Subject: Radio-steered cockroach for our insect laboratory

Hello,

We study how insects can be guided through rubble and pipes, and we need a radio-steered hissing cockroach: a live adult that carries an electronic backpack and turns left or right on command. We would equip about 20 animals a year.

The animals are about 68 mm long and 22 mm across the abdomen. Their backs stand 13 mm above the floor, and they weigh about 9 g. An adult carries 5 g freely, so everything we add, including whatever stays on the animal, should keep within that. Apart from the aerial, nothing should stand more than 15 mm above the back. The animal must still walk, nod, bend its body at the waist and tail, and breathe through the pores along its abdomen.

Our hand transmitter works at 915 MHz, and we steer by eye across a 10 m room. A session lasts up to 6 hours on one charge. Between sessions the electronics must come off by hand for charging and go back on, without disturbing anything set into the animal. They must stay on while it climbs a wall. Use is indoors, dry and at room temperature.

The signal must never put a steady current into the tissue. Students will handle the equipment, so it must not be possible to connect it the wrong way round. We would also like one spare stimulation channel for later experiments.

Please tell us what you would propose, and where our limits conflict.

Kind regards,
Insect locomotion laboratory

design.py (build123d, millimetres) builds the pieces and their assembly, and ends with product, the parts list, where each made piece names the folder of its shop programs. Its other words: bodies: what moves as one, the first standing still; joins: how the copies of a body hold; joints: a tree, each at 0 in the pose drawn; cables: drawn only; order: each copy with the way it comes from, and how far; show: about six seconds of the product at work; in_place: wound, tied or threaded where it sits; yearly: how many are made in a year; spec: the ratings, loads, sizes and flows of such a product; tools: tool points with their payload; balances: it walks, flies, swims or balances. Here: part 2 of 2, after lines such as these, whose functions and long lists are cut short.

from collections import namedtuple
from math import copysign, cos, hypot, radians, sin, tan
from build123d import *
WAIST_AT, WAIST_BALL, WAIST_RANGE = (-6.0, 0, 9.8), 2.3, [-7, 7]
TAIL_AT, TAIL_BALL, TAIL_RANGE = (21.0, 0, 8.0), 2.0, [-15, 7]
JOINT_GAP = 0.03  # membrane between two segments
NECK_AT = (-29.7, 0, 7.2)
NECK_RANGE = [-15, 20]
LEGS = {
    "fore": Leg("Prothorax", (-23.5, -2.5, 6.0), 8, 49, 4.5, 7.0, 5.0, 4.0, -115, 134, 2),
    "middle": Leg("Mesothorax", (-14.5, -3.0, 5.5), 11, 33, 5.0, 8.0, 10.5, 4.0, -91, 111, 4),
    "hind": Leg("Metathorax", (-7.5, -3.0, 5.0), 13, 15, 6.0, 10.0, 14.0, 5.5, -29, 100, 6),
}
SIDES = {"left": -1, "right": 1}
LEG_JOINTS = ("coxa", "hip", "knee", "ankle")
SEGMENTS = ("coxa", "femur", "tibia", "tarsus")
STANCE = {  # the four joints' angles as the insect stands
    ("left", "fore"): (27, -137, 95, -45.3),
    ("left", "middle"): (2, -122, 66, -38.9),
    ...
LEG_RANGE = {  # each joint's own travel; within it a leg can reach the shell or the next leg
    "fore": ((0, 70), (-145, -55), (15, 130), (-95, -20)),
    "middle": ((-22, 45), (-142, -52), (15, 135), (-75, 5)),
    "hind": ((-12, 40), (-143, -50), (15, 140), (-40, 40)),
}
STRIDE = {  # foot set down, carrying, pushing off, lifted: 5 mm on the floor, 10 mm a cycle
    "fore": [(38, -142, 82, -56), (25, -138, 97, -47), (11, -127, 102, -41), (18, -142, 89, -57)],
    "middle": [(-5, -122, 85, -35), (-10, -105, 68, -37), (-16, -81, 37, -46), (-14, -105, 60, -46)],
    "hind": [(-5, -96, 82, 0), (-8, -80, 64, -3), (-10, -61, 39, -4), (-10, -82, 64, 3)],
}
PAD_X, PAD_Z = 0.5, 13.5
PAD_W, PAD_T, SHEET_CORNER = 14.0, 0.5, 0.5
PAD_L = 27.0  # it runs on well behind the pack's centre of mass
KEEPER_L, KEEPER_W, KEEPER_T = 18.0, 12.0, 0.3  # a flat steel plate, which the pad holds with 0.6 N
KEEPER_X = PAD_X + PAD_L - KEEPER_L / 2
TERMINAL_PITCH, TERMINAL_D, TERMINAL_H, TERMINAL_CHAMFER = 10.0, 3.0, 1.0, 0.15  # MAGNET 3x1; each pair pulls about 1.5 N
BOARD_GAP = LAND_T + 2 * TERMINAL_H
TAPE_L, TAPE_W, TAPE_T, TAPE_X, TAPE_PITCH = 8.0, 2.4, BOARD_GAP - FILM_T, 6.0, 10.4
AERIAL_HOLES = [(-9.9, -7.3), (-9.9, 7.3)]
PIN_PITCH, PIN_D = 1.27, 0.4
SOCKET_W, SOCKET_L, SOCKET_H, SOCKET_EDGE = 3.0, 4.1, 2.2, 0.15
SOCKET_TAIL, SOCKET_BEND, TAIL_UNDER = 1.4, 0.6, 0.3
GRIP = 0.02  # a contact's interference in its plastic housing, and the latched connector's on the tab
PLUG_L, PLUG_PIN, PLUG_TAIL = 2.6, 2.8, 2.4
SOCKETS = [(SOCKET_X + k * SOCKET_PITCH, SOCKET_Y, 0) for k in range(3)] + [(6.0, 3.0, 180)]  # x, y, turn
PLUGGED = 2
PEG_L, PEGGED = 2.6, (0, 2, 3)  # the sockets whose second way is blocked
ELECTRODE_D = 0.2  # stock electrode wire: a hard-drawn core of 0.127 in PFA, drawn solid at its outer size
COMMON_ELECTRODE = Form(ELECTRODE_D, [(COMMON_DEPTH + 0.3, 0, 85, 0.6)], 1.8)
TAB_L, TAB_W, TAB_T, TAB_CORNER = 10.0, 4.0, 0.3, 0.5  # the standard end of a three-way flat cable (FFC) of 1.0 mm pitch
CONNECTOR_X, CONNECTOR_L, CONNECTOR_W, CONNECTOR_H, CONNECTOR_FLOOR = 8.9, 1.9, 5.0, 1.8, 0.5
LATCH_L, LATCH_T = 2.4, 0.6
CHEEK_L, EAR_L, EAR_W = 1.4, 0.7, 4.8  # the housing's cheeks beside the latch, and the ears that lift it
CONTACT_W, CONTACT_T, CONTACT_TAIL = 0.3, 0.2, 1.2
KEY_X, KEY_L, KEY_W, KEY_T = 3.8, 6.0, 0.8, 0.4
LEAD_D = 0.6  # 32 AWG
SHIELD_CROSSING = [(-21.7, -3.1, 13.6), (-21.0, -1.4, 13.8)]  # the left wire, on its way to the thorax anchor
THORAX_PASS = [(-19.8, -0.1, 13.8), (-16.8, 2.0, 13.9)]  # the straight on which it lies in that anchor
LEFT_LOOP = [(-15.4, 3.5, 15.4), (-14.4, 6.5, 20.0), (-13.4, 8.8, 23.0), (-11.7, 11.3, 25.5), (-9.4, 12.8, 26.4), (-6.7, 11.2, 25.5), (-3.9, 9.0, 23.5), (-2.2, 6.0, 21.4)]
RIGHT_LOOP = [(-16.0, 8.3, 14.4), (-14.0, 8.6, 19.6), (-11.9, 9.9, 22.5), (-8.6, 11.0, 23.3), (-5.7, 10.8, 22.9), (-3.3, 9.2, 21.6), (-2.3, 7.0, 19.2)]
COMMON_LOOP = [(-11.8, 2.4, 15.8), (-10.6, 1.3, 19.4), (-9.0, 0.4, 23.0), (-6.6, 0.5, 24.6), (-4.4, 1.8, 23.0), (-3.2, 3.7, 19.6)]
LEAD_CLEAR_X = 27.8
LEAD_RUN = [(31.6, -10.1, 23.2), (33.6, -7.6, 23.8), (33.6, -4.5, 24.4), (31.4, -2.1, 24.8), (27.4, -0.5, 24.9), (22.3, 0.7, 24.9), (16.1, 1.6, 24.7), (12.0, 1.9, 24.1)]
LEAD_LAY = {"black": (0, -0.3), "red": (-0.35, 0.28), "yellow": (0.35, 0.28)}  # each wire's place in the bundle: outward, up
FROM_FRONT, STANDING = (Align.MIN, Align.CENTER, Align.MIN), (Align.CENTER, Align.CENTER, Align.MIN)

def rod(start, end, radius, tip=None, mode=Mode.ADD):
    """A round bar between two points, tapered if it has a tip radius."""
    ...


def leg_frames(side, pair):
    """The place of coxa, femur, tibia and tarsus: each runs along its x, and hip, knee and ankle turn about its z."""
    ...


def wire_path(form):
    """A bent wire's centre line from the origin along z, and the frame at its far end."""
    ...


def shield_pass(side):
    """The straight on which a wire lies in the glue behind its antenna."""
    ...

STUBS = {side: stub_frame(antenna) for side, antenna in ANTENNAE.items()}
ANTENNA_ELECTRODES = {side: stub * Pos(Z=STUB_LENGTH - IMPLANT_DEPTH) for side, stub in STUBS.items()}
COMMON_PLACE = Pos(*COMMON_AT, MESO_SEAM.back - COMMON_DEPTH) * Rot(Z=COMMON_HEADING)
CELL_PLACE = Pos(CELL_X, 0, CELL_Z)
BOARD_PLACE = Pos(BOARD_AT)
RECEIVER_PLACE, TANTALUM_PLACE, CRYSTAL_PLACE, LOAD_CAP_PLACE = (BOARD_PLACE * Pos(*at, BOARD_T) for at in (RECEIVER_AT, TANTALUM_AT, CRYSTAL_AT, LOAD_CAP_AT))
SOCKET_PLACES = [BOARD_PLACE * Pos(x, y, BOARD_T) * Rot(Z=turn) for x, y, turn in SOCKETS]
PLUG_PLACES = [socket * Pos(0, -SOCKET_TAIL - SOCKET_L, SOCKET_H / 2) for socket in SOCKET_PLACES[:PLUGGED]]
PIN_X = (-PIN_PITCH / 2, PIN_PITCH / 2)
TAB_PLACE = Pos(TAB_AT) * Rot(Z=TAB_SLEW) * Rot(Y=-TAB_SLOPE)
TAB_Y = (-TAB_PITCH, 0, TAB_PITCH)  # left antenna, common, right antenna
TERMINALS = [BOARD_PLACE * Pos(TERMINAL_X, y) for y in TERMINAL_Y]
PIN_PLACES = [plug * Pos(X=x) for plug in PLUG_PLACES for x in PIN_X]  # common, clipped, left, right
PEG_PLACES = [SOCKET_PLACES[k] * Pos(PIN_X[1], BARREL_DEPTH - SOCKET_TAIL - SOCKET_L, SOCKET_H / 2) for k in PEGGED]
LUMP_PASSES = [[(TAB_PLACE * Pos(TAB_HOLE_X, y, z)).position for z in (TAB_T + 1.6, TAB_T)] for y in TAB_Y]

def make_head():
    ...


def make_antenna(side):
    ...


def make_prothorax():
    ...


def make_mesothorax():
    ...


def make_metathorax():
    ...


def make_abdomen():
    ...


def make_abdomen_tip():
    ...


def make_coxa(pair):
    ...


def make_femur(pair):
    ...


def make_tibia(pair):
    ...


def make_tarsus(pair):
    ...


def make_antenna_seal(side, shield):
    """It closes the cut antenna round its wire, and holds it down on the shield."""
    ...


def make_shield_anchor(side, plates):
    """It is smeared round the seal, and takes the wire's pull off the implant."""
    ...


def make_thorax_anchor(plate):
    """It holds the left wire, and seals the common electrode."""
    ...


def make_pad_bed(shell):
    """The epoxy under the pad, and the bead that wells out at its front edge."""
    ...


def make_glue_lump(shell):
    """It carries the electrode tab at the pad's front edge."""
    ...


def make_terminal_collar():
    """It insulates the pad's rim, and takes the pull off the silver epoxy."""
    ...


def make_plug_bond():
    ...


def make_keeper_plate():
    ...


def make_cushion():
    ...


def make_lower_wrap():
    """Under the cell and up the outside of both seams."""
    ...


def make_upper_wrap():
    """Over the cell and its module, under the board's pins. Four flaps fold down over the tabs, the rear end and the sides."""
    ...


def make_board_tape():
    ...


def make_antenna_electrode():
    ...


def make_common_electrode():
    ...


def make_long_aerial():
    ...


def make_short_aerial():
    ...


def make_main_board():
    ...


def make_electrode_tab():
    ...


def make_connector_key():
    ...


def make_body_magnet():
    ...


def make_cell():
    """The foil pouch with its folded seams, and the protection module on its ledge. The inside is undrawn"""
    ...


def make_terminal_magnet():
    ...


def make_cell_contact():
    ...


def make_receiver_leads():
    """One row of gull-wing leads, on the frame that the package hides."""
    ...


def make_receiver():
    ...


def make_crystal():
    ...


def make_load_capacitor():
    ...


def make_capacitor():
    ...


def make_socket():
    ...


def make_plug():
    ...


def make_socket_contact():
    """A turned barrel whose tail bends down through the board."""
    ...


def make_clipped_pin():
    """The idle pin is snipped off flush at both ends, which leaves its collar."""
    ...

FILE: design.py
def make_plug_pin():
    with BuildPart() as pin:
        add(make_clipped_pin())
        rod((0, PLUG_PIN, 0), (0, -PLUG_L - PLUG_TAIL, 0), PIN_D / 2)
    return pin.part


def make_key_peg():
    with BuildPart() as peg:
        rod((0, 0, 0), (0, -PEG_L, 0), PIN_D / 2)
    return peg.part


def make_connector():
    with BuildPart() as housing:
        with Locations((CONNECTOR_X, 0, -CONNECTOR_FLOOR)):
            Box(CONNECTOR_L, CONNECTOR_W, CONNECTOR_H, align=FROM_FRONT)
        chamfer(housing.edges().filter_by(Axis.X), SOCKET_EDGE)
        with Locations((CONNECTOR_X - CHEEK_L, 0, -CONNECTOR_FLOOR)):
            Box(CHEEK_L, CONNECTOR_W, CONNECTOR_FLOOR + TAB_T + LATCH_T, align=FROM_FRONT)
        with Locations((CONNECTOR_X - CHEEK_L, 0, 0)):
            Box(CHEEK_L, TAB_W + 2 * JOINT_GAP, CONNECTOR_H, align=FROM_FRONT, mode=Mode.SUBTRACT)
        with Locations((CONNECTOR_X - LATCH_L, 0, -CONNECTOR_FLOOR)):
            Box(LATCH_L, TAB_W, CONNECTOR_FLOOR, align=FROM_FRONT)
        Box(TAB_L, TAB_W + 2 * JOINT_GAP, TAB_T - GRIP, align=FROM_FRONT, mode=Mode.SUBTRACT)
        with Locations(*[(0, y, TAB_T - GRIP) for y in TAB_Y]):
            Box(2 * TAB_L, CONTACT_W, CONTACT_T, align=FROM_FRONT, mode=Mode.SUBTRACT)
    return housing.part


def make_connector_latch():
    with BuildPart() as latch:
        with Locations((CONNECTOR_X - LATCH_L, 0, TAB_T)):
            Box(LATCH_L, TAB_W, LATCH_T, align=FROM_FRONT)
            Box(EAR_L, EAR_W, LATCH_T, align=FROM_FRONT)
        chamfer(latch.edges().filter_by(Axis.Y).group_by(Axis.Z)[-1].sort_by(Axis.X)[0], LATCH_T / 2)
        with Locations(*[(CONNECTOR_X - LATCH_L / 3, y, TAB_T) for y in TAB_Y]):
            Box(LATCH_L, CONTACT_W, LATCH_T, align=FROM_FRONT, mode=Mode.SUBTRACT)
    return latch.part


def make_connector_contact():
    with BuildPart() as contact:
        with Locations((CONNECTOR_X - LATCH_L / 3, 0, TAB_T - GRIP)):
            Box(LATCH_L / 3 + CONNECTOR_L + CONTACT_TAIL, CONTACT_W, CONTACT_T, align=FROM_FRONT)
    return contact.part


# ---- Cables and motion -------------------------------------------------------------------------------------------
def free_run(body, before, points, after):
    """Cable points that each head from the point before toward the point after."""
    chain = [Vector(p) for p in (before, *points, after)]
    return [[body, p, ((b - p).normalized() + (p - a).normalized()).normalized()] for a, p, b in zip(chain, chain[1:], chain[2:])]


def straight_run(body, start, end):
    way = (Vector(end) - Vector(start)).normalized()
    return [[body, Vector(start), way], [body, Vector(end), way]]


def wire_end(body, place, form):
    end = Plane(place * wire_path(form)[1])
    return [body, end.origin, end.z_dir]


def over_waist(start, loop, way):
    """From an anchor through a standing loop, and down through the lump to a hole of the tab."""
    half = len(loop) // 2
    return [
        *free_run("thorax", start, loop[:half], loop[half]),
        *free_run("abdomen", loop[half - 1], loop[half:], LUMP_PASSES[way][0]),
        *straight_run("abdomen", *LUMP_PASSES[way]),
    ]


def left_wire():
    start, end = shield_pass("left")
    return [
        *straight_run("thorax", start, end),
        *free_run("thorax", end, SHIELD_CROSSING, THORAX_PASS[0]),
        *straight_run("thorax", *THORAX_PASS),
        *over_waist(THORAX_PASS[1], LEFT_LOOP, 0),
    ]


def right_wire():
    start, end = shield_pass("right")
    return [*straight_run("thorax", start, end), *over_waist(end, RIGHT_LOOP, 2)]


def common_wire():
    start = wire_end("thorax", COMMON_PLACE, COMMON_ELECTRODE)
    return [start, *over_waist(start[1], COMMON_LOOP, 1)]


def lead_wire(colour, plug, pin, way, lift):
    """From a plug's tail round the board's rear corner to a contact of the electrode connector."""
    outward, up = LEAD_LAY[colour]
    start = (PLUG_PLACES[plug] * Pos(PIN_X[pin], -PLUG_L - PLUG_TAIL + LEAD_D / 2 - outward, lift * (PIN_D + LEAD_D) / 2)).position
    end = Plane(TAB_PLACE * Pos(CONNECTOR_X + CONNECTOR_L + CONTACT_TAIL, TAB_Y[way], TAB_T - GRIP + CONTACT_T / 2))
    past_pins = Vector(LEAD_CLEAR_X, start.Y, start.Z)
    bundle = [[body, p + d.cross(Vector(0, 0, 1)).normalized() * outward + Vector(0, 0, up), d] for body, p, d in free_run("abdomen", past_pins, LEAD_RUN, end.origin)]
    return [*straight_run("abdomen", start, past_pins), *bundle, ["abdomen", end.origin, -end.x_dir]]


def leg_copy(side, pair, segment):
    return f"{pair.capitalize()} {segment}-{list(SIDES).index(side) + 1}"


def hinge(name, on, moves, at, axis, travel, muscle):
    """One of the insect's joints. muscle: the segment whose muscles work and hold it, and the one that they pull."""
    return {"name": name, "type": "hinge", "on": on, "moves": moves, "at": at, "axis": axis, "range": travel, "holds_by": muscle}  # muscles hold it, not friction


def leg_hinges(side, pair):
    carrier, near = "thorax", f"{LEGS[pair].carrier}-1"
    for joint, segment, frame, stands, (low, high) in zip(LEG_JOINTS, SEGMENTS, leg_frames(side, pair), STANCE[side, pair], LEG_RANGE[pair]):
        axis = frame.x_dir * -SIDES[side] if joint == "coxa" else frame.z_dir
        link, far = f"{side} {pair} {segment}", leg_copy(side, pair, segment)
        yield {**hinge(f"{side} {pair} {joint}", carrier, link, frame.origin, axis, [low - stands, high - stands], [near, far]), "lifted": True}
        carrier, near = link, far


def tripod(phase, turn=0):
    """One quarter of the gait. In a turn (1 right, -1 left) the inner legs take half strides and the body bends."""
    move = {"waist": 6 * turn, "neck": 8 * (phase % 2), "tail": -5 * abs(turn)}
    for (side, pair), stands in STANCE.items():
        step = (phase + 2 * ((side == "left") != (pair == "middle"))) % 4
        share = 0.5 if SIDES[side] == turn and step % 2 == 0 else 1
        for joint, angle, carry, rest in zip(LEG_JOINTS, STRIDE[pair][step], STRIDE[pair][1], stands):
            move[f"{side} {pair} {joint}"] = round(carry + (angle - carry) * share - rest, 1)
    return {"move": move, "seconds": 0.35, "steady": True}


if __name__ == "__main__":
    prothorax, mesothorax, abdomen = make_prothorax(), make_mesothorax(), make_abdomen()
    electrode = make_antenna_electrode()
    socket, contact, plug, pin = make_socket(), make_socket_contact(), make_plug(), make_plug_pin()

    def leg_pair(pair, segment, piece):
        return [leg_frames(side, pair)[SEGMENTS.index(segment)].location * piece for side in SIDES]

    assembly = Compound(children=[
        Location() * prothorax,  # Prothorax-1
        Location() * mesothorax,  # Mesothorax-1
        Location() * make_metathorax(),  # Metathorax-1
        Location() * abdomen,  # Abdomen-1
        Location() * make_abdomen_tip(),  # Abdomen tip-1
        Pos(NECK_AT) * make_head(),  # Head-1
        Location() * make_antenna("left"),  # Left antenna-1
        Location() * make_antenna("right"),  # Right antenna-1
        *leg_pair("fore", "coxa", make_coxa("fore")),  # Fore coxa
        *leg_pair("fore", "femur", make_femur("fore")),  # Fore femur
        *leg_pair("fore", "tibia", make_tibia("fore")),  # Fore tibia
        *leg_pair("fore", "tarsus", make_tarsus("fore")),  # Fore tarsus
        *leg_pair("middle", "coxa", make_coxa("middle")),  # Middle coxa
        *leg_pair("middle", "femur", make_femur("middle")),  # Middle femur
        *leg_pair("middle", "tibia", make_tibia("middle")),  # Middle tibia
        *leg_pair("middle", "tarsus", make_tarsus("middle")),  # Middle tarsus
        *leg_pair("hind", "coxa", make_coxa("hind")),  # Hind coxa
        *leg_pair("hind", "femur", make_femur("hind")),  # Hind femur
        *leg_pair("hind", "tibia", make_tibia("hind")),  # Hind tibia
        *leg_pair("hind", "tarsus", make_tarsus("hind")),  # Hind tarsus
        *[place * electrode for place in ANTENNA_ELECTRODES.values()],  # Antenna electrode
        COMMON_PLACE * make_common_electrode(),  # Common electrode-1
        Location() * make_antenna_seal("left", prothorax),  # Left seal-1
        Location() * make_antenna_seal("right", prothorax),  # Right seal-1
        Location() * make_shield_anchor("left", [prothorax]),  # Left anchor-1
        Location() * make_shield_anchor("right", [prothorax, mesothorax]),  # Right anchor-1
        Location() * make_thorax_anchor(mesothorax),  # Thorax anchor-1
        Location() * make_pad_bed(abdomen),  # Pad bed-1
        Location() * make_glue_lump(abdomen),  # Glue lump-1
        Pos(PAD_X + PAD_L / 2, 0, PAD_Z) * make_body_magnet(),  # Body magnet-1
        Pos(KEEPER_X, 0, PAD_Z + PAD_T) * make_keeper_plate(),  # Keeper plate-1
        Pos(KEEPER_X, 0, PAD_Z + PAD_T + KEEPER_T) * make_cushion(),  # Cushion-1
        CELL_PLACE * make_lower_wrap(),  # Lower wrap-1
        CELL_PLACE * make_upper_wrap(),  # Upper wrap-1
        CELL_PLACE * make_cell(),  # Cell-1
        *[place * Pos(Z=-BOARD_GAP) * make_cell_contact() for place in TERMINALS],  # Cell contact
        *[place * Pos(Z=-TERMINAL_H) * make_terminal_magnet() for place in TERMINALS],  # Terminal magnet
        *[place * make_terminal_collar() for place in TERMINALS],  # Terminal collar
        *[BOARD_PLACE * Pos(TAPE_X, side * TAPE_PITCH / 2, -TAPE_T) * make_board_tape() for side in SIDES.values()],  # Board tape
        BOARD_PLACE * make_main_board(),  # Main board-1
        RECEIVER_PLACE * make_receiver(),  # Receiver-1
        *[RECEIVER_PLACE * Rot(Z=turn) * make_receiver_leads() for turn in (0, 180)],  # Receiver leads
        CRYSTAL_PLACE * make_crystal(),  # Crystal-1
        TANTALUM_PLACE * make_capacitor(),  # Capacitor-1
        LOAD_CAP_PLACE * make_load_capacitor(),  # Load capacitor-1
        BOARD_PLACE * Pos(*AERIAL_HOLES[0], -TAIL_UNDER) * make_long_aerial(),  # Long aerial-1
        BOARD_PLACE * Pos(*AERIAL_HOLES[1], -TAIL_UNDER) * make_short_aerial(),  # Short aerial-1
        *[place * socket for place in SOCKET_PLACES],  # Socket
        *[place * Pos(X=x) * contact for place in SOCKET_PLACES for x in PIN_X],  # Socket contact
        *[place * plug for place in PLUG_PLACES],  # Plug
        *[PIN_PLACES[k] * pin for k in (0, 2, 3)],  # Plug pin
        PIN_PLACES[1] * make_clipped_pin(),  # Clipped pin-1
        PLUG_PLACES[0] * make_plug_bond(),  # Plug bond-1
        *[place * make_key_peg() for place in PEG_PLACES],  # Key peg
        TAB_PLACE * make_electrode_tab(),  # Electrode tab-1
        TAB_PLACE * make_connector(),  # Connector-1
        TAB_PLACE * make_connector_latch(),  # Connector latch-1
        *[TAB_PLACE * Pos(Y=y) * make_connector_contact() for y in TAB_Y],  # Connector contact
        TAB_PLACE * Pos(KEY_X + KEY_L / 2, CONNECTOR_W / 2, TAB_T / 2) * Rot(X=-90) * make_connector_key(),  # Connector key-1
    ])


def copies(name, count, first=1):
    return [f"{name}-{k}" for k in range(first, first + count)]


def insect(colour, grams):
    return {"bought": "live adult Madagascar hissing cockroach", "material": "chitin", "finish": f"{colour} plastic", "grams": grams}


def glue(colour, grams):
    return {"bought": "two-part medical epoxy resin", "material": "epoxy resin", "finish": f"{colour} plastic", "grams": grams}


def cell(finish, grams):
    return {"bought": "lithium-polymer pouch cell 3.7 V 90 mAh with protection module and Bahoma magnet terminals at 10 mm", "finish": finish, "grams": grams}


SOCKET_UNIT, PLUG_UNIT = "two-way right-angle socket, 1.27 mm pitch, 1 A", "two-way pin plug, 1.27 mm pitch, 1 A"
RECEIVER_UNIT = "IA4320 FSK receiver chip, 915 MHz, TSSOP-16"
CONNECTOR_UNIT = "three-way flat-cable connector with latch, 1.0 mm pitch, for 0.3 mm, 0.5 A"
LEG_GRAMS = {"fore": (0.04, 0.025, 0.01, 0.005), "middle": (0.05, 0.03, 0.025, 0.005), "hind": (0.06, 0.04, 0.03, 0.005)}
LEG_COPIES = {f"{side} {pair} {segment}": [leg_copy(side, pair, segment)] for side, pair in STANCE for segment in SEGMENTS}
STUB_COPIES, SEAL_COPIES, ELECTRODES = ["Left antenna-1", "Right antenna-1"], ["Left seal-1", "Right seal-1"], copies("Antenna electrode", 2)
ANCHORS = ["Left anchor-1", "Right anchor-1", "Thorax anchor-1"]
INSECT = ["Prothorax-1", "Mesothorax-1", "Metathorax-1", "Abdomen-1", "Abdomen tip-1", "Head-1", *STUB_COPIES, *(c for c, in LEG_COPIES.values())]
CELL = ["Cell-1", *copies("Cell contact", 2)]
WRAPS = ["Lower wrap-1", "Upper wrap-1"]
RECEIVER, PASSIVES = ["Receiver-1", *copies("Receiver leads", 2)], ["Crystal-1", "Load capacitor-1", "Capacitor-1"]
SOCKET_SETS = [[f"Socket-{k + 1}", *copies("Socket contact", 2, 2 * k + 1)] for k in range(len(SOCKETS))]
PLUG_SETS = [["Plug-1", "Plug pin-1", "Clipped pin-1"], ["Plug-2", *copies("Plug pin", 2, 2)]]
PEGS, COLLARS = copies("Key peg", len(PEGGED)), copies("Terminal collar", 2)
CONNECTOR = ["Connector-1", "Connector latch-1", *copies("Connector contact", 3)]
ON_ABDOMEN = [
    "Abdomen-1", "Pad bed-1", "Body magnet-1", "Glue lump-1", "Electrode tab-1", *CONNECTOR, "Connector key-1", "Keeper plate-1", "Cushion-1", *CELL, *WRAPS, *copies("Board tape", 2),
    *copies("Terminal magnet", 2), "Main board-1", *RECEIVER, *PASSIVES, "Long aerial-1", "Short aerial-1",
    *COLLARS, *PEGS, "Plug bond-1", *(c for unit in SOCKET_SETS + PLUG_SETS for c in unit),
]
UP, DOWN, ALONG_TAB = [0, 0, 1], [0, 0, -1], Plane(TAB_PLACE).x_dir

product = {
    "name": "Radio-steered hissing cockroach with backpack",
    "yearly": 20,
    "balances": True,
    "tools": [{"on": "Body magnet-1", "at": [KEEPER_X, 0, PAD_Z + PAD_T], "payload_kg": 0.005}],  # what the insect carries freely
    "pieces": {
        "Prothorax": insect("#1a181c", 1.05),
        "Mesothorax": insect("#1d1a1c", 1.0),
        "Metathorax": insect("#2e191b", 1.1),
        "Abdomen": insect("#54271b", 3.85),
        "Abdomen tip": insect("#48231a", 0.95),
        "Head": insect("#161415", 0.29),
        "Left antenna": insect("#1c1616", 0.005),
        "Right antenna": insect("#1c1616", 0.005),
        **{f"{pair.capitalize()} {segment}": insect("#1f1918", grams) for pair in LEGS for segment, grams in zip(SEGMENTS, LEG_GRAMS[pair])},
        "Antenna electrode": {"folder": "antenna_electrode", "material": "stainless steel 316", "finish": "stainless steel"},
        "Common electrode": {"folder": "common_electrode", "material": "stainless steel 316", "finish": "stainless steel"},
        "Left seal": glue("#4e4b51", 0.008),
        "Right seal": glue("#454445", 0.024),
        "Left anchor": glue("#34333f", 0.008),
        "Right anchor": glue("#7d807c", 0.029),
        "Thorax anchor": glue("#6b6665", 0.015),
        "Pad bed": glue("#4a3a36", 0.105),
        "Glue lump": glue("#a09c9b", 0.085),
        "Terminal collar": glue("#b4b9a4", 0.004),
        "Plug bond": glue("#353537", 0.002),
        "Body magnet": {"bought": "bonded ferrite sheet magnet 27 x 14 x 0.5", "material": "bonded ferrite", "finish": "#343637 plastic", "grams": 0.68},  # snipped from a larger sheet
        "Keeper plate": {"folder": "keeper_plate", "material": "galvanised steel DX51D", "finish": "zinc steel"},
        "Cushion": {"folder": "cushion", "material": "foam", "finish": "black plastic"},
        "Lower wrap": {"folder": "lower_wrap", "material": "PET", "finish": "#e3c722 plastic"},
        "Upper wrap": {"folder": "upper_wrap", "material": "PET", "finish": "#f2de2c plastic"},
        "Cell": cell("#dcc84a plastic", 2.48),
        "Cell contact": {**cell("nickel", 0.06), "material": "nickel-plated neodymium magnet"},
        "Terminal magnet": {"bought": "MAGNET 3x1"},
        "Board tape": {"folder": "board_tape", "material": "foam", "finish": "white plastic"},
        "Main board": {"folder": "main_board", "material": "FR4", "finish": "#25874a mask"},
        "Receiver": {"bought": RECEIVER_UNIT, "finish": "#a59a7c plastic", "grams": 0.04},
        "Receiver leads": {"bought": RECEIVER_UNIT, "material": "copper", "finish": "tin", "grams": 0.006},
        "Crystal": {"bought": "quartz crystal 10 MHz for 18 pF, 3225 can", "finish": "#e2b81f paint", "grams": 0.02},
        "Load capacitor": {"bought": "porcelain chip capacitor 3.3 pF C0G, EIA 0805", "finish": "#ebe4cd plastic", "grams": 0.015},
        "Capacitor": {"bought": "dipped tantalum chip capacitor 47 uF 6.3 V, 595D case B", "finish": "#dc9440 plastic", "grams": 0.06},
        "Long aerial": {"folder": "long_aerial", "material": "copper", "finish": "#bf8a90 paint"},  # both aerials' wire comes enamelled
        "Short aerial": {"folder": "short_aerial", "material": "copper", "finish": "#bf8a90 paint"},
        "Socket": {"bought": SOCKET_UNIT, "finish": "#353537 plastic", "grams": 0.03},
        "Socket contact": {"bought": SOCKET_UNIT, "material": "brass", "finish": "tin", "grams": 0.015},
        "Plug": {"bought": PLUG_UNIT, "finish": "#353537 plastic", "grams": 0.02},
        "Plug pin": {"bought": PLUG_UNIT, "material": "brass", "finish": "tin", "grams": 0.015},
        "Clipped pin": {"bought": PLUG_UNIT, "material": "brass", "finish": "tin", "grams": 0.011},
        "Key peg": {"bought": "polarising peg for sockets of 1.27 mm pitch", "material": "PA6", "finish": "black plastic", "grams": 0.001},
        "Electrode tab": {"folder": "electrode_tab", "material": "FR4", "finish": "#5d4a42 mask"},
        "Connector": {"bought": CONNECTOR_UNIT, "finish": "#e6dfc8 plastic", "grams": 0.025},
        "Connector latch": {"bought": CONNECTOR_UNIT, "finish": "#a67c58 plastic", "grams": 0.008},
        "Connector contact": {"bought": CONNECTOR_UNIT, "material": "phosphor bronze", "finish": "tin", "grams": 0.002},
        "Connector key": {"folder": "connector_key", "material": "FR4", "finish": "#25874a mask"},
    },
    "bodies": {
        "thorax": ["Prothorax-1", "Mesothorax-1", "Metathorax-1", *STUB_COPIES, *ELECTRODES, "Common electrode-1", *SEAL_COPIES, *ANCHORS],
        "head": ["Head-1"],
        "abdomen": ON_ABDOMEN,
        "abdomen tip": ["Abdomen tip-1"],
        **LEG_COPIES,
    },
    "joins": [
        *[[seal, other, "glue"] for seal, *held in zip(SEAL_COPIES, STUB_COPIES, ELECTRODES) for other in (*held, "Prothorax-1")],
        ["Left anchor-1", "Prothorax-1", "glue"],
        ["Right anchor-1", "Prothorax-1", "glue"],
        ["Thorax anchor-1", "Mesothorax-1", "glue"],
        ["Common electrode-1", "Thorax anchor-1", "glue"],
        ["Pad bed-1", "Abdomen-1", "glue"],
        ["Body magnet-1", "Pad bed-1", "glue"],
        ["Glue lump-1", "Abdomen-1", "glue"],
        ["Electrode tab-1", "Glue lump-1", "glue"],
        ["Connector-1", "Electrode tab-1", "press"],  # the tab slides in freely and the latch clamps it
        ["Connector key-1", "Connector-1", "glue"],
        ["Keeper plate-1", "Body magnet-1", "magnet"],
        *[["Cushion-1", other, "glue"] for other in ("Keeper plate-1", WRAPS[0])],  # acrylic adhesive on both faces
        *[[wrap, "Cell-1", "glue"] for wrap in WRAPS],
        *[[contact, CELL[0], "solder"] for contact in CELL[1:]],  # their lands, on the protection module
        *[[tape, "Main board-1", "glue"] for tape in copies("Board tape", 2)],  # they stand dry on the upper wrap: only the terminals hold the board
        *[[magnet, "Main board-1", "glue"] for magnet in copies("Terminal magnet", 2)],  # silver epoxy, cured cold: solder's heat would demagnetise them
        *[[collar, other, "glue"] for k, collar in enumerate(COLLARS, 1) for other in ("Main board-1", f"Terminal magnet-{k}")],
        *[[f"Terminal magnet-{k}", f"Cell contact-{k}", "magnet"] for k in (1, 2)],
        *[[piece, "Main board-1", "solder"] for piece in ("Long aerial-1", "Short aerial-1", *copies("Socket contact", 2 * len(SOCKETS)))],
        *[[piece, "Main board-1", "solder"] for piece in (*RECEIVER[1:], *PASSIVES)],
        *[[contact, housing, "press"] for housing, *contacts in SOCKET_SETS + PLUG_SETS for contact in contacts],
        *[[f"Plug pin-{k}", f"Socket contact-{way}", "press"] for k, way in enumerate((1, 3, 4), 1)],  # a spring in the barrel grips the pin
        *[[peg, f"Socket contact-{2 * k + 2}", "press"] for peg, k in zip(PEGS, PEGGED)],  # gripped like a pin
        *[["Plug bond-1", housing, "glue"] for housing in copies("Plug", PLUGGED) + copies("Socket", PLUGGED)],
    ],
    # There is no motor and no axis that the controller moves: the insect's own muscles work every joint, and the backpack steers it.
    # Neck, coxae and ankles also rock sideways, and the antennae, the feet and every plate of the body bend. Only the main hinges are listed
    "joints": [
        hinge("neck", "thorax", "head", NECK_AT, [0, -1, 0], NECK_RANGE, ["Prothorax-1", "Head-1"]),
        hinge("waist", "thorax", "abdomen", WAIST_AT, UP, WAIST_RANGE, ["Metathorax-1", "Abdomen-1"]),
        hinge("tail", "abdomen", "abdomen tip", TAIL_AT, [0, 1, 0], TAIL_RANGE, ["Abdomen-1", "Abdomen tip-1"]),
        *(joint for side, pair in STANCE for joint in leg_hinges(side, pair)),
    ],

    # CELL: 3.7 V and 13 mA, from the cell's tabs through its protection module to its two magnets, and on through the board's.
    # They are the switch: a finger tips the board off them, and the cell snaps on to the like terminals of its charger.
    # VBAT: the same behind diode D1, 3.4 V.
    # +3V0: regulator U3, 250 mA at most, for receiver U1, controller U2 and the pulses. Supervisor U4 stops U2 when the cell is down to 3.0 V.
    # Left antenna: U2 RC3, R1, C8, socket J2, red lead, connector, tab, left electrode; 3 V, 50 ms, 3 mA at most, and no direct current.
    # Right antenna: U2 RC4, R2, C9, socket J2, yellow lead, connector, tab, right electrode; the same.
    # Return: common electrode, tab, connector, black lead, socket J1. Spare channel, for the cerci: U2 RC5, R3, C10, and the same pulse at the free ways of sockets J3 and J4; it returns by the common electrode.
    # Each electrode is one PFA-coated wire from its tip, bare for 2 mm, to the tab. Its formed end is a piece and its run a cable
    "cables": [
        {"d": ELECTRODE_D, "finish": "stainless steel", "through": left_wire()},
        {"d": ELECTRODE_D, "finish": "stainless steel", "through": right_wire()},
        {"d": ELECTRODE_D, "finish": "stainless steel", "through": common_wire()},
        {"d": LEAD_D, "finish": "#b5361f plastic", "through": lead_wire("red", 1, 0, 0, 1)},
        {"d": LEAD_D, "finish": "#dd9a22 plastic", "through": lead_wire("yellow", 1, 1, 2, 0)},
        {"d": LEAD_D, "finish": "black plastic", "through": lead_wire("black", 0, 0, 1, -1)},
    ],
    "order": [
        {"put": INSECT},
        {"put": ["Pad bed-1"], "in_place": "poured"},
        {"put": ["Body magnet-1"], "from": UP, "travel": 10},
        {"put": ["Common electrode-1"], "from": UP, "travel": 10},
        *[{"put": [electrode], "from": Plane(place).z_dir, "travel": 6} for electrode, place in zip(ELECTRODES, STUBS.values())],
        {"put": SEAL_COPIES, "in_place": "poured"},
        {"put": [*ANCHORS, "Glue lump-1"], "in_place": "poured"},
        {"put": ["Electrode tab-1"], "from": ALONG_TAB, "travel": 8},  # with its wires soldered on, while the lump is wet
        {"group": "receiver", "steps": [
            {"put": ["Main board-1"]},
            *[{"put": unit, "from": UP, "travel": 5} for unit in (RECEIVER, PASSIVES)],
            *[{"put": unit, "from": UP, "travel": 5} for unit in SOCKET_SETS],
            {"put": ["Long aerial-1"], "from": UP, "travel": 5},
            {"put": ["Short aerial-1"], "from": UP, "travel": 5},
            {"put": copies("Terminal magnet", 2), "from": DOWN, "travel": 5},  # after all soldering
            {"put": COLLARS, "in_place": "poured"},
            {"put": copies("Board tape", 2), "from": DOWN, "travel": 5},
            {"put": PEGS[:-1], "from": [0, -1, 0], "travel": 6},
            {"put": PEGS[-1:], "from": [0, 1, 0], "travel": 6},  # the fourth socket faces the other way
            *[{"put": unit, "from": [0, -1, 0], "travel": 6} for unit in PLUG_SETS],
            {"put": ["Plug bond-1"], "in_place": "poured"},  # the sockets set the plugs' pitch
        ]},
        {"group": "backpack", "steps": [
            {"put": CELL},
            *[{"put": [wrap], "from": way, "travel": 5} for wrap, way in zip(WRAPS, (DOWN, UP))],
            *[{"put": [piece], "from": DOWN, "travel": 5} for piece in ("Cushion-1", "Keeper plate-1")],
            {"put": ["@receiver"], "from": UP, "travel": 10},
        ]},
        {"put": ["@backpack"], "from": UP, "travel": 20},
        {"group": "connector", "steps": [
            {"put": CONNECTOR},
            {"put": ["Connector key-1"], "from": Plane(TAB_PLACE).y_dir, "travel": 5},
        ]},
        {"put": ["@connector"], "from": ALONG_TAB, "travel": 4},  # with its latch open it takes no force; the lead is parted here, and the plugs stay in
    ],
    "show": [tripod(phase, turn) for turn in (0, 1, -1, 0) for phase in (2, 3, 0, 1)],
    "spec": {"grams": 13, "volts": 3.7, "watts": 0.048, "run_hours": 6},  # insect 8.9 g and backpack 4 g; the hours are an estimate, from 13 mA
}
